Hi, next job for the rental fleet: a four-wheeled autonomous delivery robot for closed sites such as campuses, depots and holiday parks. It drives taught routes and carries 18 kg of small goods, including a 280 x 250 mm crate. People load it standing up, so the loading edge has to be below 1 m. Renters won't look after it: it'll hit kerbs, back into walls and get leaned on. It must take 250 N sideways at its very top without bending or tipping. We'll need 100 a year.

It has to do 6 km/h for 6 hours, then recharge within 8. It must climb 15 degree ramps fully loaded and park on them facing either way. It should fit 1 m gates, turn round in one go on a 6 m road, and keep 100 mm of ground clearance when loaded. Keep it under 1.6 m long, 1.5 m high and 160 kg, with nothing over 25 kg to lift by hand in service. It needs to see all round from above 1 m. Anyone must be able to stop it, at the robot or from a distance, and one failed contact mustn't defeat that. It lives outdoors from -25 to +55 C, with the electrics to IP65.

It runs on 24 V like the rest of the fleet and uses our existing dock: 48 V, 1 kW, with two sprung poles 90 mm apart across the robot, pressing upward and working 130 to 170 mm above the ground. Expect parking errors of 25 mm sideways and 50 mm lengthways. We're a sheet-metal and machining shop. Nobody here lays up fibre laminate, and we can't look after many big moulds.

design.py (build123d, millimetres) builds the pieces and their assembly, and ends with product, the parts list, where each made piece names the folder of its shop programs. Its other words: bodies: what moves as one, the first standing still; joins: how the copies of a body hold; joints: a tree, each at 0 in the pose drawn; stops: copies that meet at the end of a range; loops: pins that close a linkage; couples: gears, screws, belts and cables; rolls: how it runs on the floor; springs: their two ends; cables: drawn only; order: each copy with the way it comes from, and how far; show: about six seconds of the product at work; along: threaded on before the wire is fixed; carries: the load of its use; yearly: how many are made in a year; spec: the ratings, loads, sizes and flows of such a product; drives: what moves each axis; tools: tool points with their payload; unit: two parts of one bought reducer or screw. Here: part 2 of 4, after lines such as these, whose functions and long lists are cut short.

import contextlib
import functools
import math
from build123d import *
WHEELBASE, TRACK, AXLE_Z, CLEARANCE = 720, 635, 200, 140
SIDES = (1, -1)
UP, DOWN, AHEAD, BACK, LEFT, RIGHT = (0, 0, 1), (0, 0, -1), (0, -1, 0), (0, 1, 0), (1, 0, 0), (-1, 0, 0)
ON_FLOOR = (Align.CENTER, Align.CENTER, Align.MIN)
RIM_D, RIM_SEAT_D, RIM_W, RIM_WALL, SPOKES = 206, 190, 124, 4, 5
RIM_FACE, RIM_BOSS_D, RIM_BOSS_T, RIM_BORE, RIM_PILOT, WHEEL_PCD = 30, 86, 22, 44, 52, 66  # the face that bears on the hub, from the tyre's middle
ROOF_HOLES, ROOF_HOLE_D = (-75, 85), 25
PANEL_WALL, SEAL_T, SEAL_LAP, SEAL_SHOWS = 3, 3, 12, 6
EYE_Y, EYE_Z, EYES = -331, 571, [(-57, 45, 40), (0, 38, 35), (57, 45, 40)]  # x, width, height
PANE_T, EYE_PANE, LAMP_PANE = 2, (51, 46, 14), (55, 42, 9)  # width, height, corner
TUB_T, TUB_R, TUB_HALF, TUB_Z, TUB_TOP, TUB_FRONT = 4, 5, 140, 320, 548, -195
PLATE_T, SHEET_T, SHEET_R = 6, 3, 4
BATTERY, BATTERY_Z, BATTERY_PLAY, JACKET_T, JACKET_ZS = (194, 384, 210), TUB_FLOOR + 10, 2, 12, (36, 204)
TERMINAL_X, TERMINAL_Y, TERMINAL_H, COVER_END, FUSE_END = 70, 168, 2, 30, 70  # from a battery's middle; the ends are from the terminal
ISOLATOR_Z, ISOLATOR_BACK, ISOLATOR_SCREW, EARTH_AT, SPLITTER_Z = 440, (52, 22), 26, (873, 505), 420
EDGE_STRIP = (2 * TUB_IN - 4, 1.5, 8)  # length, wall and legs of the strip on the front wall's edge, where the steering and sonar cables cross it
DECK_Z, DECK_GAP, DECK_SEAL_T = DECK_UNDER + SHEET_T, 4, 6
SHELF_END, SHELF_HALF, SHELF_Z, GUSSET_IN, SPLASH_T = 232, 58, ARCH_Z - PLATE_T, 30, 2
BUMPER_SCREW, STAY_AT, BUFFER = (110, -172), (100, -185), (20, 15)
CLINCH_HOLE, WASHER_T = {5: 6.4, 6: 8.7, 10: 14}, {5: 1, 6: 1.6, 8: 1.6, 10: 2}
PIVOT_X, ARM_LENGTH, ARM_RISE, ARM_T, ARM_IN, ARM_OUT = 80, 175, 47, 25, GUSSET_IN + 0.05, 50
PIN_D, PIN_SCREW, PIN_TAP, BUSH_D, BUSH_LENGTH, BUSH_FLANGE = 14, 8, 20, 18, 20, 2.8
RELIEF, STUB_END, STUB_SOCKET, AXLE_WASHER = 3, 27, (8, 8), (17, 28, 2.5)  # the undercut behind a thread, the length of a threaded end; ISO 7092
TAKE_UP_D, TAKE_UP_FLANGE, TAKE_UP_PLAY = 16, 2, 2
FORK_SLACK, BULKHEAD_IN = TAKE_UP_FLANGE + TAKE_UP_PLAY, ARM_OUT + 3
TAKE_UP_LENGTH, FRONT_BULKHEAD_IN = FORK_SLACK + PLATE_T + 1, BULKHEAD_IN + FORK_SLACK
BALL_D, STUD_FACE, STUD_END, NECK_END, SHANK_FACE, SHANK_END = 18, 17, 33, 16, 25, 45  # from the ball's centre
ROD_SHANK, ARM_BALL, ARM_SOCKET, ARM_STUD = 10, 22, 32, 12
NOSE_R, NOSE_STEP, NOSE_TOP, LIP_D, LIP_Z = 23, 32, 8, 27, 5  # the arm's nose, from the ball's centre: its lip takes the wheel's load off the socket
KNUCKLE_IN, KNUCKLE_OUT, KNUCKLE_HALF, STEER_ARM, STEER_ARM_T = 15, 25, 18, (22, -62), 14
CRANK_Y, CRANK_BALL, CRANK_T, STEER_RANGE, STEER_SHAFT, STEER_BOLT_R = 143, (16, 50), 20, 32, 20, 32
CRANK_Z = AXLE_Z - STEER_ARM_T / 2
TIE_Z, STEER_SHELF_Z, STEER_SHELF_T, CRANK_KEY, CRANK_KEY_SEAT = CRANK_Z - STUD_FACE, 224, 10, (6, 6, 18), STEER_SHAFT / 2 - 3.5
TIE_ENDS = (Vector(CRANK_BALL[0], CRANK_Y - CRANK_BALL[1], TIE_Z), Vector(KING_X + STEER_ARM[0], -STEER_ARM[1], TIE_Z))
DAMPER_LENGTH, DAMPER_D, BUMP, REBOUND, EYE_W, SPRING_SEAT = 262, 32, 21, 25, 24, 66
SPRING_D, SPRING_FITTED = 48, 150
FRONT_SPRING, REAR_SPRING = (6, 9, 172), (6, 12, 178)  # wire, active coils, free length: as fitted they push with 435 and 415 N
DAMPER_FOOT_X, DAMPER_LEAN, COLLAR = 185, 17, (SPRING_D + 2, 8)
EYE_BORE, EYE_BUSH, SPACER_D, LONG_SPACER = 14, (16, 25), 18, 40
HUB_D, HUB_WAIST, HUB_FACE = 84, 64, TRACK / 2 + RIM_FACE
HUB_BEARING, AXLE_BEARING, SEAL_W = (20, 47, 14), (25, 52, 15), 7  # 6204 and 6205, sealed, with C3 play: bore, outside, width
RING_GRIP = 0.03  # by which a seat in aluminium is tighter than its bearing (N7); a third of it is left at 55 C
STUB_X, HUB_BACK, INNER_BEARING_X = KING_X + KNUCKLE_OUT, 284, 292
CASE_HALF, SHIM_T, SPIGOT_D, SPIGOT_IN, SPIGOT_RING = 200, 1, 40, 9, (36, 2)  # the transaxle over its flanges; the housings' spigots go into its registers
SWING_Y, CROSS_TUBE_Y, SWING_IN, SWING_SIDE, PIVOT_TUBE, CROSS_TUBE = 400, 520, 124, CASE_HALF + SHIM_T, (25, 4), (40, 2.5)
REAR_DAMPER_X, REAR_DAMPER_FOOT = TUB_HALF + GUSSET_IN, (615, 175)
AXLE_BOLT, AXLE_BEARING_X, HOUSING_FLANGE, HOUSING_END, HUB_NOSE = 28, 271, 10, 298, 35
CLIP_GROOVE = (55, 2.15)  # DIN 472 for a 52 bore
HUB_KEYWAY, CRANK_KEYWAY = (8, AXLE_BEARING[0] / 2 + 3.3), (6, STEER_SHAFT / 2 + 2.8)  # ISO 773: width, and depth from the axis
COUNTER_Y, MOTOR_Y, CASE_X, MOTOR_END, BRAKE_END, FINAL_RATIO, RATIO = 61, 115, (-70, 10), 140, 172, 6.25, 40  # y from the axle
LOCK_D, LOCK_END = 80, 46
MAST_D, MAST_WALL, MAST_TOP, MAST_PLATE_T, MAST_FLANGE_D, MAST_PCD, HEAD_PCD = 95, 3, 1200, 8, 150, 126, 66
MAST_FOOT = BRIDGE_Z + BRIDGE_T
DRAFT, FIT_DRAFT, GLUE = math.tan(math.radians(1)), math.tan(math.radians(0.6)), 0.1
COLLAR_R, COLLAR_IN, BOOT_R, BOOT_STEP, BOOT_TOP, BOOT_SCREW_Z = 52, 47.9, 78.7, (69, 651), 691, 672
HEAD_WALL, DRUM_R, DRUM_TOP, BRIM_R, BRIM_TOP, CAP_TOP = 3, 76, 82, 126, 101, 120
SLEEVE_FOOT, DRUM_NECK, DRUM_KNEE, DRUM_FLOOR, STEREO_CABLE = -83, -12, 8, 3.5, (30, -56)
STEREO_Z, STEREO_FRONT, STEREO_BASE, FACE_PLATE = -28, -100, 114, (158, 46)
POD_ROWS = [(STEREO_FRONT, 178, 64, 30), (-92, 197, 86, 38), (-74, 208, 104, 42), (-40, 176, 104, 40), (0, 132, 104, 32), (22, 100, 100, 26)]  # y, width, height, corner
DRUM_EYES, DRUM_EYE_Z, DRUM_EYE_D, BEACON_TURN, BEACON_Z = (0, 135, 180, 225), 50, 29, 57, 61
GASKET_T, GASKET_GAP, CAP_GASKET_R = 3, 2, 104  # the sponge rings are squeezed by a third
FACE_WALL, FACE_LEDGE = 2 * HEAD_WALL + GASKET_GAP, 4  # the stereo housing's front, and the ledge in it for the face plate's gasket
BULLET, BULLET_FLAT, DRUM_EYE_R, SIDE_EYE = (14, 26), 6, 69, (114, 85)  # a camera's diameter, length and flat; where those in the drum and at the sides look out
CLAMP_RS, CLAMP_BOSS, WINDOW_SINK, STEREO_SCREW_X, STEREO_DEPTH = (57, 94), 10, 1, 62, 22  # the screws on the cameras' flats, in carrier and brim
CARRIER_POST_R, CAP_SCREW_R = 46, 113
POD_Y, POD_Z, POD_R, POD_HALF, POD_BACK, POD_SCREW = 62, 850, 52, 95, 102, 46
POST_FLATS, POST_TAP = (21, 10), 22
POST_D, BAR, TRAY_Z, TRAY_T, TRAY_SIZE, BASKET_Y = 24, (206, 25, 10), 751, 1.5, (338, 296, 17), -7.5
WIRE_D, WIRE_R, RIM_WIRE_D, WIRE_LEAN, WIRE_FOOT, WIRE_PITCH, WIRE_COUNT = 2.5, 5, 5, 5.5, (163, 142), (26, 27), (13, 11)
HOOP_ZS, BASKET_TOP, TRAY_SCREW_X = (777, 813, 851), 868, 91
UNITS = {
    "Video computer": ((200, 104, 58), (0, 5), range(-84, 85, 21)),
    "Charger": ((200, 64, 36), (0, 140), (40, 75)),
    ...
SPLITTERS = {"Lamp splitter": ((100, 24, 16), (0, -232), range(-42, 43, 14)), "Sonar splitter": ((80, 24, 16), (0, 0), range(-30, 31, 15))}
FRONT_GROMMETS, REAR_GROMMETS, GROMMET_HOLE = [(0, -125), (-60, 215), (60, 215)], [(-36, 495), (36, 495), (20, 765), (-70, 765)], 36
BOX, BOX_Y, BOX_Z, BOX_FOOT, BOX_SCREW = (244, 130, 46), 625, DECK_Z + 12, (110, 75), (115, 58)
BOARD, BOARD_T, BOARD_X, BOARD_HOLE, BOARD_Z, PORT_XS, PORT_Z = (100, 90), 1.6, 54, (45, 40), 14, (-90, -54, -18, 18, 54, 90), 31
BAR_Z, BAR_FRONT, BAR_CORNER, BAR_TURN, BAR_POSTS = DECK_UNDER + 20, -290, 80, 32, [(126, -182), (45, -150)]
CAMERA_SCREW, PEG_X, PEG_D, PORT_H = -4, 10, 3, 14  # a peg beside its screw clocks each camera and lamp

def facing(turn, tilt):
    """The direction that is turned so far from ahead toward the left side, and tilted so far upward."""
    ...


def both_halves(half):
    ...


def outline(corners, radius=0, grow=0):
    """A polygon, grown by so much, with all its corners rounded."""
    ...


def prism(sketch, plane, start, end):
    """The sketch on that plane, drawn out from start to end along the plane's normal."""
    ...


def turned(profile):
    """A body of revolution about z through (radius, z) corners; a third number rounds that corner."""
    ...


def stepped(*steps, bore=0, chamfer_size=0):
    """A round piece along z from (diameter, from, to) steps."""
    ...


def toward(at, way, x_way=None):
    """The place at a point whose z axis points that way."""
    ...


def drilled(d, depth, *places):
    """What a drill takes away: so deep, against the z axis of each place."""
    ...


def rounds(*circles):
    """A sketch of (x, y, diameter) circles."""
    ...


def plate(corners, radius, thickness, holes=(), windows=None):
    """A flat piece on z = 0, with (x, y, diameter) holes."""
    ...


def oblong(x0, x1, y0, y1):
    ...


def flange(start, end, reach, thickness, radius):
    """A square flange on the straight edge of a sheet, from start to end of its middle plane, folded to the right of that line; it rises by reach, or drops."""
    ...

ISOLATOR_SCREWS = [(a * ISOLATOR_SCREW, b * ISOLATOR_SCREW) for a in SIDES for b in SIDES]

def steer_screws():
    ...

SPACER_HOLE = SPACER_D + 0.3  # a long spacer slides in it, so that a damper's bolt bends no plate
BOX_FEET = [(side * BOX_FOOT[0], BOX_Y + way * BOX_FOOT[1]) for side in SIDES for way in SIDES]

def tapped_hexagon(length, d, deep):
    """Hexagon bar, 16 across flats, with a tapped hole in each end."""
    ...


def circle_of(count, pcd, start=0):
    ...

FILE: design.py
# ================================================================ front suspension and steering
ARM_FORK, ARM_NOSE, ARM_SEAT = 130, ARM_LENGTH + NOSE_R, ARM_SOCKET - 0.08


def arm_outline():
    with BuildSketch() as shape:
        add(outline([(x, y) for y, x in both_halves([(ARM_IN, ARM_FORK), (ARM_IN, -14), (ARM_OUT, -14), (ARM_OUT, ARM_FORK - 4), (NOSE_R, ARM_FORK + 24), (NOSE_R, ARM_NOSE)])]))
        fillet(shape.vertices().filter_by_position(Axis.X, 100, ARM_LENGTH), 10)
        fillet(shape.vertices().group_by(Axis.X)[-1], NOSE_R - 1)
    return shape.sketch


def make_control_arm():
    with BuildPart() as arm:
        add(prism(arm_outline(), Plane.XY, -ARM_T / 2, ARM_T / 2))
        add(drilled(BUSH_D, 2 * ARM_OUT, toward((0, ARM_OUT, 0), BACK)), mode=Mode.SUBTRACT)
        add(drilled(10.5, 2 * ARM_OUT, toward((DAMPER_FOOT_X - PIVOT_X, ARM_OUT, 0), BACK)), mode=Mode.SUBTRACT)
        add(prism(outline(oblong(ARM_LENGTH - NOSE_STEP, ARM_NOSE, -ARM_OUT, ARM_OUT)), Plane.XY, NOSE_TOP, ARM_T), mode=Mode.SUBTRACT)  # room for the knuckle
        with Locations(toward((ARM_LENGTH, 0, -ARM_T / 2), DOWN)):
            CounterBoreHole(LIP_D / 2, ARM_SEAT / 2, ARM_T / 2 + LIP_Z, ARM_T)
    return arm.part


def make_pivot_bush():
    # pressed in, which closes its bore by 0.09; its flange is shut in between the arm and the frame
    r, inner = BUSH_D / 2 + 0.045, PIN_D / 2 + 0.07
    return turned([(inner, BUSH_FLANGE - 1), (inner + 1, BUSH_FLANGE), (12, BUSH_FLANGE), (12, 0), (r, 0), (r, 1.5 - BUSH_LENGTH), (r - 0.5, 0.5 - BUSH_LENGTH), (inner, 0.5 - BUSH_LENGTH)])


def threaded_end(d, shoulder, length):
    """The corners of a threaded end with its relief, from the shoulder to the axis; a negative length points down."""
    way, core = math.copysign(1, length), d / 2 - 1.15
    return [(core, shoulder), (core, shoulder + way * RELIEF), (d / 2, shoulder + way * RELIEF), (d / 2, shoulder + length - way), (d / 2 - 1, shoulder + length), (0, shoulder + length)]


def pin(half):
    """A pivot pin, clamped between two plates of the frame by a screw in each end; its length sets the bushes' side play."""
    with BuildPart() as body:
        add(stepped((PIN_D - 0.04, -half, half), chamfer_size=0.5))
        add(drilled(PIN_SCREW, PIN_TAP + 3, *[toward((0, 0, way * half), (0, 0, way)) for way in SIDES]), mode=Mode.SUBTRACT)
    return body.part


def make_arm_pin():
    return pin(BULKHEAD_IN)


SWING_PIN_HALF, SWING_PIN_X = TUB_HALF - FORK_SLACK / 2, FORK_SLACK / 2


def make_swing_pin():
    return pin(SWING_PIN_HALF)


def make_take_up_bush():
    # z from the pin's end; its flange is the thrust face of the pivot bush
    r = TAKE_UP_D / 2 - 0.03
    return turned([(4.25, 0), (12, 0), (12, TAKE_UP_FLANGE), (r, TAKE_UP_FLANGE), (r, TAKE_UP_LENGTH - 0.5), (r - 0.5, TAKE_UP_LENGTH), (4.25, TAKE_UP_LENGTH)])


def knuckle_block():
    return outline(oblong(-KNUCKLE_IN, KNUCKLE_OUT, -KNUCKLE_HALF, KNUCKLE_HALF), 6)


def knuckle_outline():
    x, y = STEER_ARM
    with BuildSketch() as shape:
        add(outline([(-KNUCKLE_IN, KNUCKLE_HALF), (-KNUCKLE_IN, -KNUCKLE_HALF), (0, -KNUCKLE_HALF), (x - 13, y - 12), (x + 13, y - 12), (x + 13, y + 8), (KNUCKLE_OUT, -34), (KNUCKLE_OUT, KNUCKLE_HALF)]))
        fillet([v for v in shape.vertices() if v.X < -10 or v.Y > 0], 6)
        fillet([v for v in shape.vertices() if v.Y < -30 or abs(v.X) < 0.1], 9)
    return shape.sketch


KNUCKLE_TOP = ARM_RISE - STUD_FACE


def make_knuckle():
    # the same piece left and right, turned over
    with BuildPart() as knuckle:
        add(prism(knuckle_block(), Plane.XY, -KNUCKLE_TOP, KNUCKLE_TOP))
        add(prism(knuckle_outline(), Plane.XY, -STEER_ARM_T / 2, STEER_ARM_T / 2))
        with Locations((0, 0, KNUCKLE_TOP)):
            Hole(ARM_STUD / 2)
        with Locations((*STEER_ARM, KNUCKLE_TOP)):
            Hole(5)
        add(drilled(HUB_BEARING[0], KNUCKLE_IN + KNUCKLE_OUT, toward((KNUCKLE_OUT, 0, 0), LEFT)), mode=Mode.SUBTRACT)
    return knuckle.part


STUB_COLLAR, STUB_SHOULDERS = INNER_BEARING_X - STUB_X, (RELIEF - KNUCKLE_IN - KNUCKLE_OUT, HUB_FACE - STUB_X - RELIEF)


def make_stub_axle(socket=True):
    # z from the knuckle's outer face; M16 x 1.5 at both ends, and a socket for the key that holds it against its nuts
    seat, (inner, outer) = HUB_BEARING[0] / 2, STUB_SHOULDERS
    shank = [(seat - 0.51, inner), (seat - 0.01, inner + 0.5), (seat - 0.01, 0), (14, 0), (14, STUB_COLLAR - 1), (13.5, STUB_COLLAR), (seat, STUB_COLLAR), (seat, outer - 0.5), (seat - 0.5, outer)]
    (flats, deep), end = STUB_SOCKET, outer + STUB_END
    with BuildPart() as stub:
        add(turned([*threaded_end(16, inner, -STUB_END)[::-1], *shank, *threaded_end(16, outer, STUB_END)]))
        add(drilled(flats, deep + 3, Pos(0, 0, end)), mode=Mode.SUBTRACT)
        if socket:
            add(Pos(0, 0, end - deep) * hexagon(flats + 0.1, deep), mode=Mode.SUBTRACT)
    return stub.part


def hub(inside, back):
    """A wheel hub about z, with the wheel's face at 0: the corners of its bore from the back, and of its outside at the back."""
    r, pilot = HUB_D / 2, RIM_PILOT / 2
    with BuildPart() as body:
        add(turned([*inside, (pilot - 0.5, 3), (pilot, 2.5), (pilot, 0), (r - 1, 0), (r, -1), *back]))
        add(drilled(8, 20, *[Pos(x, y) for x, y in circle_of(SPOKES, WHEEL_PCD)]), mode=Mode.SUBTRACT)
    return body.part


def make_front_hub():
    seat, back, inner, outer = (HUB_BEARING[1] - RING_GRIP) / 2, HUB_BACK - HUB_FACE, INNER_BEARING_X + HUB_BEARING[2] - HUB_FACE, -HUB_BEARING[2]
    return hub([(seat + 0.5, back), (seat, back + 1), (seat, inner), (21, inner), (21, outer), (seat, outer), (seat, 2.5), (seat + 0.5, 3)], [(HUB_D / 2, -24), (HUB_WAIST / 2, -30), (HUB_WAIST / 2, back + 1), (HUB_WAIST / 2 - 1, back)])


def make_rear_hub():
    r, back = AXLE_BEARING[0] / 2, AXLE_BEARING_X + AXLE_BEARING[2] - HUB_FACE
    with BuildPart() as body:
        add(hub([(r + 0.5, back), (r, back + 0.5), (r, 0), (RIM_PILOT / 2 - 2.5, 0), (RIM_PILOT / 2 - 2.5, 3)], [(HUB_D / 2, -24), (26, -32), (26, back + 15), (HUB_NOSE / 2, back + 15), (HUB_NOSE / 2, back + 1), (HUB_NOSE / 2 - 0.5, back)]))
        add(prism(outline(oblong(0, HUB_KEYWAY[1], -HUB_KEYWAY[0] / 2, HUB_KEYWAY[0] / 2)), Plane.XY, back, 0), mode=Mode.SUBTRACT)
    return body.part


def make_bearing_spacer():
    return stepped((27, 0, HUB_FACE - INNER_BEARING_X - 2 * HUB_BEARING[2]), bore=20.5)


def eye_spacer(reach):
    """Two of these meet in a damper's eye, at z = 0, and are clamped by its bolt; the eye's polymer bush turns on them."""
    shoulder = -EYE_BUSH[1] / 2 - 0.25
    return turned([(5.1, 0), (EYE_BORE / 2 - 0.54, 0), (EYE_BORE / 2 - 0.04, -0.5), (EYE_BORE / 2 - 0.04, shoulder), (SPACER_D / 2, shoulder), (SPACER_D / 2, -reach), (5.1, -reach)])


def make_damper_spacer():
    return eye_spacer(GUSSET_IN)


def make_long_spacer():
    return eye_spacer(LONG_SPACER)


def make_front_spring():
    return stepped((SPRING_D, 0, SPRING_FITTED), bore=SPRING_D - 2 * FRONT_SPRING[0])


def make_rear_spring():
    return stepped((SPRING_D, 0, SPRING_FITTED), bore=SPRING_D - 2 * REAR_SPRING[0])


SPANNER_HOLES = [toward((x, y, COLLAR[1] / 2), (x, y, 0)) for x, y in circle_of(3, COLLAR[0], 60)]


def make_spring_collar():
    # M32 x 1.5, on the damper's body: a hook spanner sets the ride height, and a set screw keeps it
    with BuildPart() as collar:
        add(stepped((COLLAR[0], 0, COLLAR[1]), bore=DAMPER_D, chamfer_size=0.5))
        add(drilled(4, 12, toward((COLLAR[0] / 2, 0, COLLAR[1] / 2), LEFT)) + drilled(4, 5, *SPANNER_HOLES), mode=Mode.SUBTRACT)
    return collar.part


TIE_LENGTH = (TIE_ENDS[1] - TIE_ENDS[0]).length - 2 * SHANK_FACE


def make_tie_rod():
    # the thread at z = 0 is left-handed, so that turning the rod sets the toe
    return tapped_hexagon(TIE_LENGTH, ROD_SHANK, 28)


def make_steering_crank(keyway=True):
    x, y = CRANK_BALL
    return plate(both_halves([(18, -19), (18, 10), (x + 13, y - 10), (x + 13, y + 13)]), 8, CRANK_T, [(0, 0, STEER_SHAFT), (x, y, 10), (-x, y, 10)], keyway and outline(oblong(-CRANK_KEYWAY[0] / 2, CRANK_KEYWAY[0] / 2, 0, CRANK_KEYWAY[1])))


# ================================================================ rear axle
AXLE_BOLTS = [(a * AXLE_BOLT, b * AXLE_BOLT) for a in SIDES for b in SIDES]


def keyhole():
    """The half shaft slides in by the slot, from behind; the housing's spigot then fills the eye."""
    with BuildSketch() as shape:
        SlotCenterPoint((30, 0), (0, 0), 32)
        Circle(SPIGOT_D / 2 + 0.5)
    return shape.sketch


def make_swing_side_plate():
    # from the axle
    tube, (y, z) = CROSS_TUBE_Y - WHEELBASE, (REAR_DAMPER_FOOT[0] - WHEELBASE, REAR_DAMPER_FOOT[1] - AXLE_Z)
    return plate([(tube - 30, -28), (y, -46), (43, -43), (43, 43), (-43, 43), (tube - 30, 28)], 12, PLATE_T, [(y, z, SPACER_HOLE), *[(a, b, 9) for a, b in AXLE_BOLTS]], keyhole())


def make_axle_shim():
    # cut from 0.5, 1 and 1.5 sheet, and chosen to fill the welded fork
    return plate(oblong(-38, 38, -38, 38), 10, SHIM_T, [(a, b, 9) for a, b in AXLE_BOLTS], keyhole())


def make_swing_arm():
    # from the pivot
    tube, (y, z) = CROSS_TUBE_Y - SWING_Y, (REAR_DAMPER_FOOT[0] - SWING_Y, REAR_DAMPER_FOOT[1] - AXLE_Z)
    return plate([(-24, -23), (y + 20, z - 20), (y + 20, z + 20), (tube + 10, 36), (-24, 23)], 14, PLATE_T, [(0, 0, PIVOT_TUBE[0] + 0.4), (tube, 0, CROSS_TUBE[0] + 0.4), (y, z, 10.5)])


PIVOT_TUBE_HALF = SWING_PIN_HALF - 3


def make_pivot_tube():
    with BuildPart() as tube:
        add(stepped((PIVOT_TUBE[0], -PIVOT_TUBE_HALF, PIVOT_TUBE_HALF), bore=PIVOT_TUBE[0] - 2 * PIVOT_TUBE[1]))
        add(drilled(BUSH_D, BUSH_LENGTH + 2, *[toward((0, 0, side * PIVOT_TUBE_HALF), (0, 0, side)) for side in SIDES]), mode=Mode.SUBTRACT)
    return tube.part


def make_cross_tube():
    return stepped((CROSS_TUBE[0], -SWING_SIDE, SWING_SIDE), bore=CROSS_TUBE[0] - 2 * CROSS_TUBE[1])


HOUSING_X = SWING_SIDE + PLATE_T
SPIGOT_END = CASE_HALF - SPIGOT_IN - HOUSING_X
SPIGOT_GROOVE = (SPIGOT_D - 1.55 * SPIGOT_RING[1], SPIGOT_END + 2.5, SPIGOT_END + 5.5)  # diameter, from, to


def make_bearing_housing():
    # this outer ring stands still under its load, and a circlip holds it: half the grip is enough
    seat, floor, end = (AXLE_BEARING[1] - RING_GRIP / 2) / 2, AXLE_BEARING_X - HOUSING_X, HOUSING_END - HOUSING_X
    spigot = SPIGOT_D / 2 - 0.02
    with BuildPart() as housing:
        add(turned([(23, 3), (16, 3), (16, SPIGOT_END), (spigot - 0.5, SPIGOT_END), (spigot, SPIGOT_END + 0.5), (spigot, 0), (48, 0), (49, 1), (49, HOUSING_FLANGE), (31, HOUSING_FLANGE), (31, end - 1), (30, end), (seat + 0.5, end), (seat, end - 1), (seat, floor), (23, floor)]))
        add(stepped((CLIP_GROOVE[0], floor + AXLE_BEARING[2], floor + AXLE_BEARING[2] + CLIP_GROOVE[1])), mode=Mode.SUBTRACT)
        add(stepped((SPIGOT_D, *SPIGOT_GROOVE[1:]), bore=SPIGOT_GROOVE[0]), mode=Mode.SUBTRACT)
        add(drilled(9, HOUSING_FLANGE, *[Pos(a, b, HOUSING_FLANGE) for a, b in AXLE_BOLTS]), mode=Mode.SUBTRACT)
    return housing.part


def make_hub_washer():
    return stepped((40, 0, 4), bore=10.5)


def make_crank_washer():
    return stepped((30, 0, 4), bore=6.6)


# ================================================================ mast and head
MAST_LENGTH, RIVET_NUT_ZS = MAST_TOP - MAST_FOOT - 2 * MAST_PLATE_T, (BOOT_SCREW_Z, POD_Z - POD_SCREW, POD_Z + POD_SCREW)


def mast_holes():
    """On the mast's back, from its lower end: the rivet nuts of boot and pod, and the pod's cable."""
    foot = MAST_FOOT + MAST_PLATE_T
    return [*[(z - foot, 6) for z in RIVET_NUT_ZS], (POD_Z + POD_FITTINGS[1][0] - foot, 14)]


def make_mast_tube():
    with BuildPart() as tube:
        add(stepped((MAST_D, 0, MAST_LENGTH), bore=MAST_D - 2 * MAST_WALL))
        for z, d in mast_holes():
            add(drilled(d, 8, toward((0, MAST_D / 2, z), BACK)), mode=Mode.SUBTRACT)
    return tube.part


def disc(d, thickness, holes):
    with BuildPart() as body:
        with BuildSketch():
            Circle(d / 2)
            add(rounds(*holes), mode=Mode.SUBTRACT)
        extrude(amount=thickness)
    return body.part


def make_mast_flange():
    return disc(MAST_FLANGE_D, MAST_PLATE_T, [(0, 0, 60), *[(x, y, 9) for x, y in circle_of(6, MAST_PCD)]])


HEAD_SCREWS = circle_of(4, HEAD_PCD, 0)


def make_mast_top_plate():
    return disc(MAST_D - 1, MAST_PLATE_T, [(0, 0, 40), *[(x, y, 5) for x, y in HEAD_SCREWS]])


BOOT_SKIRT, BOOT_SHELF, BOOT_HEIGHT = 24, BOOT_STEP[1] - MAST_FOOT, BOOT_TOP - MAST_FOOT


def boot_flank(inset):
    """Corners from the rim at the boot's foot up to its shelf: the outside at 0, the inside at HEAD_WALL."""
    r = BOOT_STEP[0] - inset
    return [(BOOT_R - inset, 0), (BOOT_R - inset - BOOT_SKIRT * DRAFT, BOOT_SKIRT, 10), (r + BOOT_SKIRT * DRAFT, BOOT_SHELF - BOOT_SKIRT, 10), (r, BOOT_SHELF - inset, HEAD_WALL + 1.5 - inset)]


def boot_outside():
    foot, top = (COLLAR_R + (BOOT_SCREW_Z - MAST_FOOT - z) * FIT_DRAFT for z in (BOOT_SHELF + 2, BOOT_HEIGHT))
    return [*boot_flank(0), (foot, BOOT_SHELF + 2, 1.5), (top, BOOT_HEIGHT, 1)]


def make_mast_boot(drilled_too=True):
    bore = [(COLLAR_IN, BOOT_HEIGHT), (COLLAR_IN + (BOOT_HEIGHT - BOOT_SHELF) * FIT_DRAFT, BOOT_SHELF - 1, 4)]
    with BuildPart() as boot:
        add(turned([*boot_outside(), *bore, *boot_flank(HEAD_WALL)[::-1]]))
        if drilled_too:
            add(drilled(4.5, 8, toward((0, COLLAR_R + 1, BOOT_SCREW_Z - MAST_FOOT), BACK)), mode=Mode.SUBTRACT)
    return boot.part


def pod_body(inset):
    with BuildPart() as body:
        with BuildSketch(Plane.XZ):
            Ellipse(POD_R - inset, POD_HALF - inset)
            split(bisect_by=Plane.YZ)
        revolve(axis=Axis.Z)
        split(bisect_by=Plane.XZ.offset(POD_Y - POD_BACK + inset))
    return body.part


POD_FITTINGS = [(18, 30), (-18, 16)]  # speaker with microphone, call button: height and hole
POD_SEAT = MAST_D / 2 + 6


def make_antenna_pod():
    screws = [toward((0, POD_BACK - POD_Y, way * POD_SCREW), BACK) for way in SIDES]
    with BuildPart() as pod:
        add(pod_body(0))
        add(pod_body(HEAD_WALL), mode=Mode.SUBTRACT)
        add([boss & pod_body(1) for boss in drilled(15, 70, *screws)])
        add(drilled(9, POD_BACK - POD_SEAT, *screws) + drilled(4.5, 70, *screws), mode=Mode.SUBTRACT)
        for z, d in POD_FITTINGS:
            add(drilled(d + 0.5, HEAD_WALL + 1, toward((0, POD_BACK - POD_Y, z), BACK)), mode=Mode.SUBTRACT)
        with Locations((0, -POD_Y)):
            Cylinder(MAST_D / 2, 3 * POD_HALF, mode=Mode.SUBTRACT)
    return pod.part


def stereo_pod(inset):
    with BuildPart() as body:
        for k, (y, width, height, corner) in enumerate(POD_ROWS):
            with BuildSketch(Plane.XZ.offset(-y - (FACE_WALL / HEAD_WALL * inset if k == 0 else 1.2 * inset if k == 1 else 0))):
                with Locations((0, STEREO_Z + (k > 0) * 2)):
                    RectangleRounded(width - 2.3 * inset, height - 2.3 * inset, corner - inset)
        loft(ruled=True)
    return body.part


def round_head(turn, radius, z):
    return toward(facing(turn, 0) * radius + Vector(0, 0, z), facing(turn, 0), UP)


BRIM_SCREWS = [tuple(facing(turn, 0) * CARRIER_POST_R)[:2] for turn in DRUM_EYES]
CAP_SCREWS = circle_of(6, 2 * CAP_SCREW_R, 30)


def drum_r(z):
    return DRUM_R - (DRUM_TOP - z) * DRAFT


def drum_body(grow=0):
    """The drum and its sleeve as a full body, with the bore that sits on the mast."""
    outside = [(COLLAR_R + (SLEEVE_FOOT - DRUM_NECK) * FIT_DRAFT, SLEEVE_FOOT), (COLLAR_R, DRUM_NECK, 1.5), (drum_r(DRUM_KNEE), DRUM_KNEE, 6), (DRUM_R, DRUM_TOP)]
    bore = [(0, SLEEVE_FOOT)] if grow else [(0, 0), (COLLAR_IN - 0.2, 0, 0.8), (COLLAR_IN - 0.2 - SLEEVE_FOOT * FIT_DRAFT, SLEEVE_FOOT)]
    return turned([*bore, *[(r + grow, *rest) for r, *rest in outside], (0, DRUM_TOP)])


def make_head_drum(drilled_too=True):
    floor, trough = DRUM_FLOOR, DRUM_NECK + 4.5
    room = [(0, -1), (20, -1), (20.2, floor), (COLLAR_R - 1.5, floor, 1.5), (COLLAR_R - 1.2, trough, 0.8), (COLLAR_R + 0.6, trough, 1), (drum_r(DRUM_KNEE) - HEAD_WALL, DRUM_KNEE + 1.4, 3), (DRUM_R - HEAD_WALL, DRUM_TOP), (0, DRUM_TOP)]
    with BuildPart() as drum:
        add(drum_body())
        add(turned(room), mode=Mode.SUBTRACT)
        add(drilled(5.5, floor, *[Pos(x, y, floor) for x, y in HEAD_SCREWS]), mode=Mode.SUBTRACT)
        with Locations((*STEREO_CABLE, DRUM_NECK)):
            Cone(5, 5.5, 24, align=ON_FLOOR, mode=Mode.SUBTRACT)
        if drilled_too:
            add(drilled(WINDOW_HOLE, 10, *window_places()) + drilled(12.2, 10, *beacon_places(DRUM_R)), mode=Mode.SUBTRACT)
            with Locations(*[at * Pos(0, 0, -WINDOW_SINK - PANE_T) for at in window_places()]):
                Cone(WINDOW_HOLE / 2, WINDOW_HOLE / 2 + 5, 5, align=ON_FLOOR, mode=Mode.SUBTRACT)  # the windows' bevelled seats
    return drum.part


WINDOW_HOLE = DRUM_EYE_D - 2 * PANE_T


def window_places():
    return [round_head(turn, drum_r(DRUM_EYE_Z), DRUM_EYE_Z) for turn in DRUM_EYES]


def beacon_places(radius):
    return [round_head(side * BEACON_TURN, radius, BEACON_Z) for side in SIDES]


def stereo_screws(y):
    return [toward((side * STEREO_SCREW_X, y, STEREO_Z), BACK) for side in SIDES]


STEREO_BACK = STEREO_FRONT + HEAD_WALL + STEREO_DEPTH


def make_stereo_housing():
    with BuildPart() as housing:
        add(stereo_pod(0))
        add(stereo_pod(HEAD_WALL) & prism(outline(oblong(-150, 150, STEREO_FRONT, 2)), Plane.XY, -100, 100), mode=Mode.SUBTRACT)
        add([boss & stereo_pod(1) for boss in drilled(14, 30 - STEREO_BACK, *stereo_screws(30))])  # the camera is screwed to them from behind
        add(drilled(8.5, 26 - STEREO_BACK, *stereo_screws(30)) + drilled(4.5, 4, *stereo_screws(STEREO_BACK + 4)), mode=Mode.SUBTRACT)
        add(drum_body(GLUE), mode=Mode.SUBTRACT)
        for grow, depth in ((3, HEAD_WALL / 2), (0.5, HEAD_WALL + GASKET_GAP), (-2 * FACE_LEDGE, 4 * HEAD_WALL)):
            with BuildSketch(Plane.XZ.offset(-STEREO_FRONT)):
                with Locations((0, STEREO_Z)):
                    SlotOverall(FACE_PLATE[0] + grow, FACE_PLATE[1] + grow)
            extrude(amount=-depth, mode=Mode.SUBTRACT)
    return housing.part


def make_face_plate():
    with BuildPart() as face:
        with BuildSketch():
            SlotOverall(*FACE_PLATE)
            add(rounds(*[(side * STEREO_BASE / 2, 0, 21) for side in SIDES]), mode=Mode.SUBTRACT)
            RectangleRounded(20, 16, 6, mode=Mode.SUBTRACT)
        extrude(amount=HEAD_WALL)
    return face.part


def head_window():
    return turned([(0, 0), (DRUM_EYE_D / 2, 0), (WINDOW_HOLE / 2, -PANE_T), (0, -PANE_T)])


def bullet(grow=0):
    """A panorama camera behind z = 0, or with grow its seat; the flat, toward +x, keeps its picture upright."""
    with BuildPart() as body:
        add(stepped((BULLET[0] + 2 * grow, -BULLET[1], 0)))
        split(bisect_by=Plane.YZ.offset(BULLET_FLAT + grow), keep=Keep.BOTTOM)
    return body.part


def drum_cameras():
    return [round_head(turn, DRUM_EYE_R, DRUM_EYE_Z) for turn in DRUM_EYES]


def side_cameras():
    return [round_head(side * 90, *SIDE_EYE) for side in SIDES]


def clamp_places(cameras, radius, high):
    """So high over each camera's flat, at that radius of the head, looking up."""
    return [Pos(Plane(at).z_dir * radius + Vector(0, 0, at.position.Z + BULLET_FLAT + high)) for at in cameras]


def make_camera_carrier():
    tall, bosses = DRUM_TOP - DRUM_FLOOR, clamp_places(drum_cameras(), CLAMP_RS[0], CLAMP_BOSS)
    with BuildPart() as carrier:
        add(Pos(0, 0, DRUM_FLOOR) * disc(2 * COLLAR_R - 4, 4, [(0, 0, 40), *[(x, y, 5.5) for x, y in HEAD_SCREWS]]))
        for turn, at, boss in zip(DRUM_EYES, BRIM_SCREWS, bosses):
            with Locations((*at, DRUM_FLOOR)):
                Box(22, 12, tall, rotation=(0, 0, turn), align=ON_FLOOR)
            with Locations(boss):
                Box(22, 12, CLAMP_BOSS + BULLET[0] + 3, rotation=(0, 0, turn), align=(Align.CENTER, Align.CENTER, Align.MAX))
        add([at * bullet(0.15) for at in drum_cameras()] + drilled(8, BULLET[1] + 4, *drum_cameras()), mode=Mode.SUBTRACT)
        add(drilled(2.8, 12, *[Pos(x, y, DRUM_TOP) for x, y in BRIM_SCREWS], *bosses), mode=Mode.SUBTRACT)
    return carrier.part


def make_head_brim():
    under, floor, pilot, hole, z = BRIM_TOP - 6, BRIM_TOP - HEAD_WALL, DRUM_R - HEAD_WALL - 0.3, CARRIER_POST_R - 7, DRUM_TOP
    seat = [(pilot - 2, z), (pilot - 2, z - 3), (pilot - 0.5, z - 3), (pilot, z - 2), (pilot, z + GASKET_GAP), (DRUM_R + 0.5, z + GASKET_GAP), (DRUM_R + 0.5, z), (DRUM_R + 2, z)]
    outside = [(DRUM_R + 6, z + 7), (CAP_SCREW_R - 7, under), (BRIM_R - 4, under), (BRIM_R, under + 2), (BRIM_R, BRIM_TOP)]
    inside = [(BRIM_R - 3, BRIM_TOP), (BRIM_R - 3, floor), (CAP_GASKET_R - 4, floor), (DRUM_R + 4, z + 10), (DRUM_R - 1, z + 5), (pilot - 3, z + 5), (pilot - 5, z + 3), (hole, z + 3)]
    with BuildPart() as brim:
        add(turned([(hole, z), *seat, *outside, *inside]))
        for side in SIDES:
            with BuildSketch(Plane.YZ.offset(side * (DRUM_R + 3))):
                with Locations((0, SIDE_EYE[1] + 1)):
                    RectangleRounded(34, 22, 7)
            extrude(amount=side * (SIDE_EYE[0] - DRUM_R - 3))
        bosses = clamp_places(side_cameras(), CLAMP_RS[1], CLAMP_BOSS)
        add(drilled(9, CLAMP_BOSS - 3, *bosses))
        add([at * bullet(0.15) for at in side_cameras()] + drilled(2.8, CLAMP_BOSS, *bosses), mode=Mode.SUBTRACT)
        add(drilled(6, 26, *[at * Pos(3.5, 0, 2 - BULLET[1]) for at in side_cameras()]), mode=Mode.SUBTRACT)
        add(drilled(4, 20, *[Pos(x, y, BRIM_TOP) for x, y in BRIM_SCREWS + CAP_SCREWS]), mode=Mode.SUBTRACT)
    return brim.part


def make_head_cap():
    with BuildPart() as cap:
        with BuildSketch(Plane.XZ):
            with BuildLine():
                Polyline((0, CAP_TOP - HEAD_WALL), (0, CAP_TOP))
                ThreePointArc((0, CAP_TOP), (60, CAP_TOP - 1.5), (BRIM_R - 4, CAP_TOP - 7))
                Polyline((BRIM_R - 4, CAP_TOP - 7), (BRIM_R + 0.5, CAP_TOP - 11), (BRIM_R + 0.5, BRIM_TOP), (BRIM_R - 3, BRIM_TOP), (BRIM_R - 3, CAP_TOP - 12), (BRIM_R - 5, CAP_TOP - 10))
                ThreePointArc((BRIM_R - 5, CAP_TOP - 10), (60, CAP_TOP - 4.5), (0, CAP_TOP - HEAD_WALL))
            make_face()
        revolve(axis=Axis.Z)
        add(stepped((2 * CAP_GASKET_R + HEAD_WALL, BRIM_TOP - HEAD_WALL + GASKET_GAP, CAP_TOP - 7), bore=2 * CAP_GASKET_R - HEAD_WALL))  # presses the gasket, inside the screws
        with Locations(*[(x, y, BRIM_TOP - 3) for x, y in CAP_SCREWS]):
            Cylinder(4.5, 14.5, align=ON_FLOOR)
            Cylinder(1.4, 12, align=ON_FLOOR, mode=Mode.SUBTRACT)
    return cap.part


def make_face_gasket():
    # the stereo camera's screws draw the face plate onto it
    with BuildPart() as gasket:
        with BuildSketch():
            SlotOverall(*FACE_PLATE)
            SlotOverall(*(size - 2 * FACE_LEDGE for size in FACE_PLATE), mode=Mode.SUBTRACT)
        extrude(amount=GASKET_T)
    return gasket.part


def make_drum_gasket():
    return disc(2 * DRUM_R, GASKET_T, [(0, 0, 2 * (DRUM_R - HEAD_WALL))])


def make_cap_gasket():
    return disc(2 * CAP_GASKET_R + 6, GASKET_T, [(0, 0, 2 * CAP_GASKET_R - 6)])


# ================================================================ basket
POST_LENGTH = TRAY_Z - BAR[2] - DECK_Z


def post_flats():
    return outline(oblong(-POST_D / 2 - 2, POST_D / 2 + 2, -POST_FLATS[0] / 2, POST_FLATS[0] / 2), 1)


def make_basket_post():
    with BuildPart() as post:
        add(stepped((POST_D, 0, POST_LENGTH)))
        add(prism(rounds((0, 0, 2 * POST_D)) - post_flats(), Plane.XY, POST_LENGTH - POST_FLATS[1], POST_LENGTH), mode=Mode.SUBTRACT)
        add(drilled(8, 20, Pos(0, 0, POST_LENGTH)) + drilled(10, POST_TAP + 3, Rot(180, 0, 0)), mode=Mode.SUBTRACT)
    return post.part


def make_basket_bar():
    with BuildPart() as bar:
        Box(*BAR, align=ON_FLOOR)
        with Locations((0, 0, BAR[2])):
            CounterSinkHole(4.5, 9, counter_sink_angle=90)
            with Locations(*[(side * TRAY_SCREW_X, 0) for side in SIDES]):
                Hole(3.3)
    return bar.part


TRAY_SCREWS = [(side * TRAY_SCREW_X, y - BASKET_Y) for y in ROOF_HOLES for side in SIDES]


def make_basket_tray():
    x, y = (size / 2 - 2 * TRAY_T for size in TRAY_SIZE[:2])
    edge = [(-x, -y), (x, -y), (x, y), (-x, y)]
    with BuildPart() as tray:
        add(plate(edge, 0, TRAY_T, [(a, b, 6.6) for a, b in TRAY_SCREWS] + [(a * 130, b * 108, 10) for a in SIDES for b in SIDES]))
        for a, b in zip(edge, [*edge[1:], edge[0]]):
            short = (Vector(*b) - Vector(*a)).normalized() * 2
            add(flange(Vector(*a, TRAY_T / 2) + short, Vector(*b, TRAY_T / 2) - short, TRAY_SIZE[2] - TRAY_T / 2, TRAY_T, TRAY_T))
    return tray.part


def wire_half(axis, z):
    """How far the upright wires stand from the basket's middle at that height, along x (0) or y (1)."""
    return WIRE_FOOT[axis] + (z - TRAY_Z) * math.tan(math.radians(WIRE_LEAN))


def u_wire_line(axis):
    """The corners of a wire that runs down one side, across the floor and up the other; the long ones lie on the cross ones."""
    low, top = TRAY_Z + TRAY_T + WIRE_D * (1.49 - 0.99 * axis), BASKET_TOP + 1
    return [(side * wire_half(axis, z), 0, z - TRAY_Z) for side, z in ((-1, top), (-1, low), (1, low), (1, top))]


def hoop_line(z, d):
    """The corners of a hoop round the uprights, from its butt joint at the back."""
    x, y = (wire_half(axis, z) + (WIRE_D + d) / 2 / math.cos(math.radians(WIRE_LEAN)) - 0.02 for axis in (0, 1))
    return [(a, b, 0) for a, b in ((13.2, y), (x, y), (x, -y), (-x, -y), (-x, y), (12.8, y))]


def wire(corners, d, radius):
    with BuildPart() as body:
        with BuildLine() as path:
            FilletPolyline(*corners, radius=radius)
        with BuildSketch(Plane(corners[0], z_dir=Vector(corners[1]) - Vector(corners[0]))):
            Circle(d / 2)
        sweep(path=path.wire())
    return body.part


def make_long_wire():
    return wire(u_wire_line(0), WIRE_D, WIRE_R)


def make_cross_wire():
    return wire(u_wire_line(1), WIRE_D, WIRE_R)


def make_lower_hoop():
    return wire(hoop_line(HOOP_ZS[0], WIRE_D), WIRE_D, WIRE_R)


def make_middle_hoop():
    return wire(hoop_line(HOOP_ZS[1], WIRE_D), WIRE_D, WIRE_R)


def make_upper_hoop():
    return wire(hoop_line(HOOP_ZS[2], WIRE_D), WIRE_D, WIRE_R)


def make_basket_rim():
    return wire(hoop_line(BASKET_TOP, RIM_WIRE_D), RIM_WIRE_D, 2 * RIM_WIRE_D)


# ================================================================ boards
BOARD_HOLES = [(a * BOARD_HOLE[0], b * BOARD_HOLE[1]) for a in SIDES for b in SIDES]

def bare_board():
    return plate(oblong(-BOARD[0] / 2, BOARD[0] / 2, -BOARD[1] / 2, BOARD[1] / 2), 0, BOARD_T, [(x, y, 3.2) for x, y in BOARD_HOLES])


def make_power_board():
    return bare_board()


def make_motion_board():
    return bare_board()


# ================================================================ standard parts
def cap_screw(d, length):
    """ISO 4762."""
    head, key = {4: (7, 3), 5: (8.5, 4), 6: (10, 5), 8: (13, 6), 10: (16, 8)}[d]
    with BuildPart() as screw:
        add(stepped((d, -length, 0), (head, 0, d), chamfer_size=0.1 * d))
        with BuildSketch(Plane.XY.offset(d)):
            RegularPolygon(key / 2, 6, major_radius=False)
        extrude(amount=-d / 2, mode=Mode.SUBTRACT)
    return screw.part


def button_screw(d, length):
    """ISO 7380."""
    head, high, key = {4: (7.6, 2.2, 2.5), 5: (9.5, 2.75, 3), 6: (10.5, 3.3, 4)}[d]
    with BuildPart() as screw:
        add(turned([(0, -length), (d / 2 - 0.6, -length), (d / 2, 0.6 - length), (d / 2, 0), (head / 2, 0), (head / 2, 0.15 * high), (0.42 * head, 0.55 * high), (key * 0.65, high), (0, high)]))
        with BuildSketch(Plane.XY.offset(high)):
            RegularPolygon(key / 2, 6, major_radius=False)
        extrude(amount=-0.6 * high, mode=Mode.SUBTRACT)
    return screw.part


def pan_screw(d, length):
    """ISO 7045, and the tapping screw with the same head."""
    return stepped((d, -length, 0), (1.87 * d, 0, 0.8 * d), chamfer_size=0.2 * d)


def countersunk_screw(d, length):
    """ISO 10642."""
    return turned([(0, -length), (d / 2, -length), (d / 2, -0.62 * d), (1.12 * d, 0), (0, 0)])


def hexagon(flats, high, *steps, bore=0):
    with BuildPart() as body:
        with BuildSketch():
            RegularPolygon(flats / 2, 6, major_radius=False)
        extrude(amount=high)
        if steps:
            add(stepped(*steps))
        if bore:
            Cylinder(bore / 2, 200, mode=Mode.SUBTRACT)
    return body.part


def hex_bolt(length):
    """ISO 4017, M10."""
    return hexagon(16, 6.4, (10, -length, 0))


def lock_nut(d):
    """ISO 10511."""
    flats, high, top = {5: (8, 4.7, 6.2), 6: (10, 5.2, 7), 8: (13, 6.8, 9.2), 10: (16, 8.4, 11.4), 16: (24, 14.8, 19.6)}[d]
    return hexagon(flats, high, (flats - 1, high, top), bore=d)


def thin_nut():
    """ISO 4035, M10."""
    return hexagon(16, 5, bore=10)


def washer(d):
    """ISO 7089."""
    return stepped((2 * d, 0, WASHER_T[d]), bore=1.06 * d)


def clinch_nut(d):
    across, high, shank = {5: (8.7, 2, 0.9), 6: (11, 4, 0.9), 10: (17.4, 6.7, 3)}[d]
    return stepped((CLINCH_HOLE[d], -shank, 0), (across, 0, high), bore=d)


def retaining_ring():
    """DIN 472, as it sits in its groove."""
    with BuildPart() as ring:
        add(stepped((CLIP_GROOVE[0], 0, 2), bore=CLIP_GROOVE[0] - 9))
        Box(60, 12, 6, align=(Align.MIN, Align.CENTER, Align.CENTER), mode=Mode.SUBTRACT)
    return ring.part


def clip_offset(d):
    """From a clip's screw to the middle of its cable: along the wall, and out from it."""
    return d / 2 + 11, d / 2 + 2


def cable_clip(d):
    along, out = clip_offset(d)
    with BuildPart() as clip:
        add(plate(oblong(-6, along, -6, 6), 0, 2, [(0, 0, 5.3)]))
        with Locations(toward((along, 0, out), BACK)):
            add(stepped((d + 4.2, -6, 6)))
            Cylinder(d / 2, 14, mode=Mode.SUBTRACT)
        split(bisect_by=Plane.XY)
    return clip.part


def edge_strip():
    # z from the edge that it covers
    length, wall, legs = EDGE_STRIP
    with BuildPart() as cover:
        with Locations((0, 0, -legs)):
            Box(length, TUB_T + 2 * wall, legs + wall, align=ON_FLOOR)
            fillet(cover.edges().filter_by(Axis.X).group_by(Axis.Z)[-1], wall)
            Box(length, TUB_T, legs, align=ON_FLOOR, mode=Mode.SUBTRACT)
    return cover.part


def inner_ring(size):
    return stepped((size[0] + 8.6, 0, size[2]), bore=size[0])


def outer_ring(size):
    return stepped((size[1], 0, size[2]), bore=size[0] + 8.8, chamfer_size=0.3) - stepped((size[1] - 8, 0, 0.3), (size[1] - 8, size[2] - 0.3, size[2]))


def eye_bush():
    r, half = EYE_BORE / 2 + 0.02, EYE_BUSH[1] / 2
    end = [(r, half - 0.4), (r + 0.4, half), (EYE_BUSH[0] / 2, half)]
    return turned([*end, *[(x, -z) for x, z in end[::-1]]])


def lip_seal(shaft, seat):
    return turned([(shaft / 2, 0), (seat / 2, 0), (seat / 2, SEAL_W), (seat / 2 - 2, SEAL_W), (seat / 2 - 2, 2), (shaft / 2 + 3, 2), (shaft / 2 + 3, 5), (shaft / 2, 5)])


def key(width, high, length):
    """ISO 773, along z, with its inner face on x = 0."""
    with BuildPart() as body:
        Box(high, width, length, align=(Align.MIN, Align.CENTER, Align.CENTER))
    return body.part


def grommet():
    return turned([(14, -5), (GROMMET_HOLE / 2 + 1, -5), (GROMMET_HOLE / 2 + 1, -SHEET_T), (GROMMET_HOLE / 2, -SHEET_T), (GROMMET_HOLE / 2, 0), (GROMMET_HOLE / 2 + 4, 0), (GROMMET_HOLE / 2 + 3, 3), (14, 3)])


def panel_socket():
    return hexagon(19, 3.5, (16, -8, 0), (14, 3.5, PORT_H))


def o_ring(bore, cord):
    with BuildPart() as ring:
        Torus((bore + cord) / 2, cord / 2)
    return ring.part


# ================================================================ bought units
def rod_end_socket():
    with BuildPart() as socket:
        add(stepped((28, -12, 5), chamfer_size=2))
        with Locations(Rot(0, -90, 0)):
            add(stepped((ROD_SHANK + 4, 11, NECK_END), (ROD_SHANK, NECK_END, SHANK_END)))
        Sphere(BALL_D / 2 + 0.03, mode=Mode.SUBTRACT)
    return socket.part


def ball_socket():
    with BuildPart() as socket:
        add(stepped((ARM_SOCKET, -ARM_T / 2, LIP_Z), (LIP_D - 1, LIP_Z, NOSE_TOP - 0.5), chamfer_size=0.5))
        Sphere(ARM_BALL / 2 + 0.03, mode=Mode.SUBTRACT)
    return socket.part


def ball_stud(ball, d, flats):
    with BuildPart() as stud:
        Sphere(ball / 2)
        with Locations((0, 0, STUD_FACE - 4)):
            add(hexagon(flats, 4, (d - 1, -8, 0), (d, 4, 4 + STUD_END - STUD_FACE)))
    return stud.part


def damper_eye(z):
    return Pos(0, 0, z) * (Rot(90, 0, 0) * stepped((24, -EYE_W / 2, EYE_W / 2), bore=EYE_BUSH[0]) & stepped((DAMPER_D - 2.5, -20, 20)))


PISTON = (149, 157)


def damper_body():
    seat = SPRING_SEAT + SPRING_FITTED
    with BuildPart() as body:
        add(stepped((28, PISTON[0] - REBOUND - 6, seat + 16), (DAMPER_D, seat - 20, seat + 12), (18, seat + 16, DAMPER_LENGTH - 9)))
        add(damper_eye(DAMPER_LENGTH))
        add(stepped((22, PISTON[0] - REBOUND, PISTON[1] + BUMP), (10.1, 100, PISTON[0])), mode=Mode.SUBTRACT)
    return body.part


def damper_rod():
    with BuildPart() as rod:
        add(stepped((18, 9, SPRING_SEAT), (SPRING_D + 2, SPRING_SEAT - 4, SPRING_SEAT), (35, SPRING_SEAT, SPRING_SEAT + 6), (10, SPRING_SEAT, PISTON[0]), (21.9, *PISTON)))
        add(damper_eye(0))
    return rod.part


GEARMOTOR_Z, GEARMOTOR_H, CLUTCH_H, STEER_JOURNAL = STEER_SHELF_Z + STEER_SHELF_T, 48, 14, STEER_SHAFT + 5


def steering_gearmotor():
    with BuildPart() as case:
        add(stepped((84, 0, GEARMOTOR_H), (70, GEARMOTOR_H, GEARMOTOR_H + CLUTCH_H), chamfer_size=2))  # the slip clutch is on top, between worm wheel and shaft
        with Locations(toward((0, 38, 30), LEFT)):
            add(stepped((38, -32, 40), (56, 40, 135), chamfer_size=3))
        add(stepped((STEER_JOURNAL + 0.1, 0, GEARMOTOR_H + CLUTCH_H), (STEER_JOURNAL + 6.2, 19.9, 28.1)), mode=Mode.SUBTRACT)
        add(drilled(6, 16, *[toward((x, y, 0), DOWN) for x, y in steer_screws()]), mode=Mode.SUBTRACT)
    return case.part


def steering_shaft():
    shoulder = CRANK_Z + CRANK_T - GEARMOTOR_Z
    with BuildPart() as shaft:
        add(stepped((STEER_SHAFT - 0.02, shoulder - CRANK_T + 1, shoulder), (STEER_JOURNAL, shoulder, GEARMOTOR_H + CLUTCH_H - 0.5), (STEER_JOURNAL + 6, 20, 28)))
        with Locations(Pos(0, CRANK_KEY_SEAT, shoulder - CRANK_T / 2 + 0.5) * Rot(0, 0, 90)):
            add(key(*CRANK_KEY), mode=Mode.SUBTRACT)
        add(drilled(6, 18, toward((0, 0, shoulder - CRANK_T + 1), DOWN)), mode=Mode.SUBTRACT)
    return shaft.part


def across(y, *steps, bore=0):
    """A round piece along x, so far behind the axle."""
    return Pos(0, y, 0) * Rot(0, 90, 0) * stepped(*steps, bore=bore)


def transaxle_case():
    with BuildPart() as case:
        with BuildSketch(Plane.YZ.offset(CASE_X[0])):
            SlotCenterPoint((MOTOR_Y / 2, 0), (0, 0), 120)
        extrude(amount=CASE_X[1] - CASE_X[0])
        fillet(case.edges().group_by(Axis.X)[0], 10)
        add(across(0, (50, -CASE_HALF, CASE_HALF)))
        for side in SIDES:
            add(prism(outline(oblong(-38, 38, -38, 38), 10), Plane.YZ, *sorted((side * (CASE_HALF - 14), side * CASE_HALF))))
        with Locations((-30, COUNTER_Y, 59)):
            add(stepped((8, 0, 8), (14, 8, 14)))  # breather
        with BuildSketch(Plane.YZ.offset(CASE_X[0] + 6)):
            SlotCenterPoint((MOTOR_Y / 2, 0), (0, 0), 110)
        extrude(amount=CASE_X[1] - CASE_X[0] - 12, mode=Mode.SUBTRACT)
        add([across(0, (30.1, -CASE_HALF, CASE_HALF)), across(COUNTER_Y, (12.1, CASE_X[0] + 2, CASE_X[1] - 2)), across(MOTOR_Y, (15.1, 0, CASE_X[1]))], mode=Mode.SUBTRACT)
        for side in SIDES:  # each half shaft runs in one bearing by the differential, and is free from there to the register
            end = toward((side * CASE_HALF, 0, 0), (side, 0, 0))
            add(drilled(34, CASE_HALF - side * CASE_X[side > 0] - 14, end) + drilled(SPIGOT_D, SPIGOT_IN + 1, end), mode=Mode.SUBTRACT)
            with Locations(end * Pos(0, 0, -1)):
                Cone(SPIGOT_D / 2, SPIGOT_D / 2 + 0.5, 1, align=ON_FLOOR, mode=Mode.SUBTRACT)
        add(drilled(8, 14, *[toward((side * CASE_HALF, a, b), (side, 0, 0)) for side in SIDES for a, b in AXLE_BOLTS]), mode=Mode.SUBTRACT)
    return case.part


def unplaced(shape):
    with BuildPart() as body:
        add(shape)
    return body.part


def differential():
    # the final wheel is drawn at its pitch circle
    return unplaced(across(0, (104, -62, -46), (72, -46, -20), (42, -20, 3.8), (42, -63.8, -62), bore=30.1))


def differential_lock():
    # its springs lock the left half shaft to the cage whenever the brake is on, so that one wheel with grip holds the robot
    return unplaced(across(0, (LOCK_D, CASE_X[1], LOCK_END), bore=50))


def countershaft():
    return unplaced(across(0, (12, CASE_X[0] + 2.2, CASE_X[1] - 2.2), (17, -62, -16), (78, -16, -2)))


def half_shaft():
    # z from the robot's middle, outward; it ends in an M10 hole
    with BuildPart() as shaft:
        add(stepped((30, 0, AXLE_BEARING_X), (AXLE_BEARING[0], AXLE_BEARING_X, HUB_FACE - 1)))
        with Locations((AXLE_BEARING[0] / 2 - 4, 0, HUB_FACE - 28)):
            add(key(8, 7, 40), mode=Mode.SUBTRACT)
        add(drilled(10, 28, Pos(0, 0, HUB_FACE - 1)), mode=Mode.SUBTRACT)
    return shaft.part


def axle_shaft(side):
    """The half shaft of one side: the differential lies off the middle, so they differ in length."""
    start = side * (sum(CASE_X) / 2) + 0.5
    with BuildPart() as shaft:
        add(half_shaft())
        add(stepped((30, min(start, 0), max(start, 0))), mode=Mode.ADD if start < 0 else Mode.SUBTRACT)
    return shaft.part


def motor_stator():
    return unplaced(across(0, (105, CASE_X[1], MOTOR_END), bore=15.1) - across(0, (73, CASE_X[1] + 10, MOTOR_END - 10)))


def motor_rotor():
    return unplaced(across(0, (29, -16, -2), (15, -2, BRAKE_END - 1), (72, CASE_X[1] + 16, MOTOR_END - 30), (34, MOTOR_END - 30, MOTOR_END - 12)))


def motor_encoder():
    return unplaced(across(0, (44, BRAKE_END, BRAKE_END + 14)))


def motor_brake():
    with BuildPart() as brake:
        add(across(0, (92, MOTOR_END, BRAKE_END), bore=15.2))
        with Locations(((MOTOR_END + BRAKE_END) / 2, 58, 0)):
            Box(12, 30, 4)  # hand release
    return brake.part


def battery():
    with BuildPart() as block:
        Box(*BATTERY, align=ON_FLOOR)
        fillet(block.edges().filter_by(Axis.Z), 8)
        with Locations(*[(0, way * 100, BATTERY[2]) for way in SIDES]):  # two sunk handles
            Box(100, 70, 60, mode=Mode.SUBTRACT)
            Box(100, 16, 8, align=(Align.CENTER, Align.CENTER, Align.MAX))
        with Locations(*[(side * TERMINAL_X, TERMINAL_Y, BATTERY[2] + TERMINAL_H) for side in SIDES]):
            Cylinder(11, 2 * TERMINAL_H, align=(Align.CENTER, Align.CENTER, Align.MAX))
            Hole(4, 14)
    return block.part


def heating_jacket():
    x, y = BATTERY[0] / 2, BATTERY[1] / 2
    return prism(outline(oblong(-x, x, -y, y), 8 + JACKET_T, JACKET_T) - outline(oblong(-x, x, -y, y), 8), Plane.XY, *JACKET_ZS)


def terminal(end):
    """A covered lug with its captive M8 screw, from the top of a battery's terminal; its cable leaves at y = end."""
    with BuildPart() as cover:
        add(stepped((8, -12, 0)))
        add(plate(oblong(-14, 14, -14, end), 6, 14))
    return cover.part


def contact_boot():
    return turned([(5.6, 0), (9, 0), (9, 12), (4, 17), (2.5, 17), (2.5, 13), (5.6, 11)])


def isolator():
    # from the outside of the wall, with x upward; its studs lie in the cover at its back
    half = ISOLATOR_SCREW + 8
    with BuildPart() as switch:
        add(plate(oblong(-half, half, -half, half), 6, 5, [(x, y, 5.5) for x, y in ISOLATOR_SCREWS]))
        add(stepped((ISOLATOR_BACK[0], -ISOLATOR_BACK[1], 0), (44, 5, 14), (10, 14, 18)))
        with Locations((0, 0, 24)):
            Box(20, 6, 12)  # key
    return switch.part


def unit(name):
    """A cased unit with two ears, and its sockets or studs on top."""
    (length, width, high), _, sockets = (UNITS | SPLITTERS)[name]
    with BuildPart() as case:
        Box(length, width, high, align=ON_FLOOR)
        fillet(case.edges().filter_by(Axis.Z), 4)
        if length > 100:
            with Locations(*[(0, side * width / 2, z) for side in SIDES for z in range(10, high - 4, 8)]):
                Box(length - 16, 12, 4, mode=Mode.SUBTRACT)  # cooling fins
        add(plate(oblong(-length / 2 - 14, length / 2 + 14, -10, 10), 4, SHEET_T, [(side * (length / 2 + 7), 0, 5.5) for side in SIDES]))
        with Locations(*[(x, 0, high) for x in sockets]):
            Cylinder(6.5, 6, align=ON_FLOOR)
    return case.part


BOX_SCREWS = [(a * BOX_SCREW[0], b * BOX_SCREW[1]) for a in SIDES for b in SIDES]
BOARD_SCREWS = [(side * BOARD_X + x, y) for side in SIDES for x, y in BOARD_HOLES]


def port_places():
    return [toward((x, way * BOX[1] / 2, PORT_Z), (0, way, 0)) for way in (-1, 1) for x in PORT_XS]


def control_box():
    with BuildPart() as box:
        add(plate(oblong(-BOX[0] / 2, BOX[0] / 2, -BOX[1] / 2, BOX[1] / 2), 7, BOX[2]))
        add(Pos(0, 0, 3) * plate(oblong(3 - BOX[0] / 2, BOX[0] / 2 - 3, 4 - BOX[1] / 2, BOX[1] / 2 - 4), 4, BOX[2]), mode=Mode.SUBTRACT)
        add(drilled(12, BOX[2] - 1, *[Pos(x, y, BOX[2]) for x, y in BOX_SCREWS]) + drilled(7, BOARD_Z - 1, *[Pos(x, y, BOARD_Z) for x, y in BOARD_SCREWS]))
        add(drilled(4, 14, *[Pos(x, y, BOX[2]) for x, y in BOX_SCREWS]) + drilled(3, 9, *[Pos(x, y, BOARD_Z) for x, y in BOARD_SCREWS]), mode=Mode.SUBTRACT)
        add(drilled(16, 5, *port_places()), mode=Mode.SUBTRACT)
        with Locations(*[(x, y - BOX_Y) for x, y in BOX_FEET]):
            add(plate(oblong(-9, 9, -12, 12), 3, 3, [(0, 0, 5.5)]))  # feet, outside the gasket
    return box.part


def control_box_lid():
    return plate(oblong(-BOX[0] / 2, BOX[0] / 2, -BOX[1] / 2, BOX[1] / 2), 7, 4, [(x, y, 4.5) for x, y in BOX_SCREWS])


def rubber_mount():
    with BuildPart() as mount:
        add(stepped((16, 0, BOX_Z - DECK_Z), (5, -11, 0)))
        add(drilled(5, 8, Pos(0, 0, BOX_Z - DECK_Z)), mode=Mode.SUBTRACT)
    return mount.part


def roof_buffer():
    return turned([(0, -12), (3, -12), (3, 0), (BUFFER[0] / 2, 0), (BUFFER[0] / 2, BUFFER[1], 3), (0, BUFFER[1])])


def nose_camera():
    with BuildPart() as camera:
        Box(30, 30, 18, align=ON_FLOOR)
        add([stepped((18, 18, 27)), Pos(PEG_X, CAMERA_SCREW) * stepped((PEG_D, -2.5, 0))])
        add(drilled(5, 10, toward((0, CAMERA_SCREW, 0), DOWN)), mode=Mode.SUBTRACT)
    return camera.part


def lens_hood():
    # from the camera's back; the window presses its lip
    lip = BAR_FRONT - EYE_Y - PANEL_WALL - PANE_T + 1
    return turned([(8.8, 18), (11, 18), (11, 26), (16, lip), (14.5, lip), (8.8, 27)])


def infrared_lamp():
    with BuildPart() as lamp:
        with BuildSketch():
            RectangleRounded(36, 26, 8)
        extrude(amount=16)
        add(Pos(PEG_X, 0) * stepped((PEG_D, -2.5, 0)))
        add(drilled(5, 10, toward((0, 0, 0), DOWN)), mode=Mode.SUBTRACT)
    return lamp.part


def stereo_module():
    with BuildPart() as module:
        with BuildSketch():
            SlotOverall(STEREO_BASE + 30, 30)
        extrude(amount=-STEREO_DEPTH)
        add(drilled(4, 10, *[toward((side * STEREO_SCREW_X, 0, -STEREO_DEPTH), DOWN) for side in SIDES]), mode=Mode.SUBTRACT)
        with BuildSketch():
            add(rounds(*[(side * STEREO_BASE / 2, 0, 20.2) for side in SIDES]))
            RectangleRounded(19.2, 15.2, 5.6)
        extrude(amount=HEAD_WALL - 0.5)
    return module.part
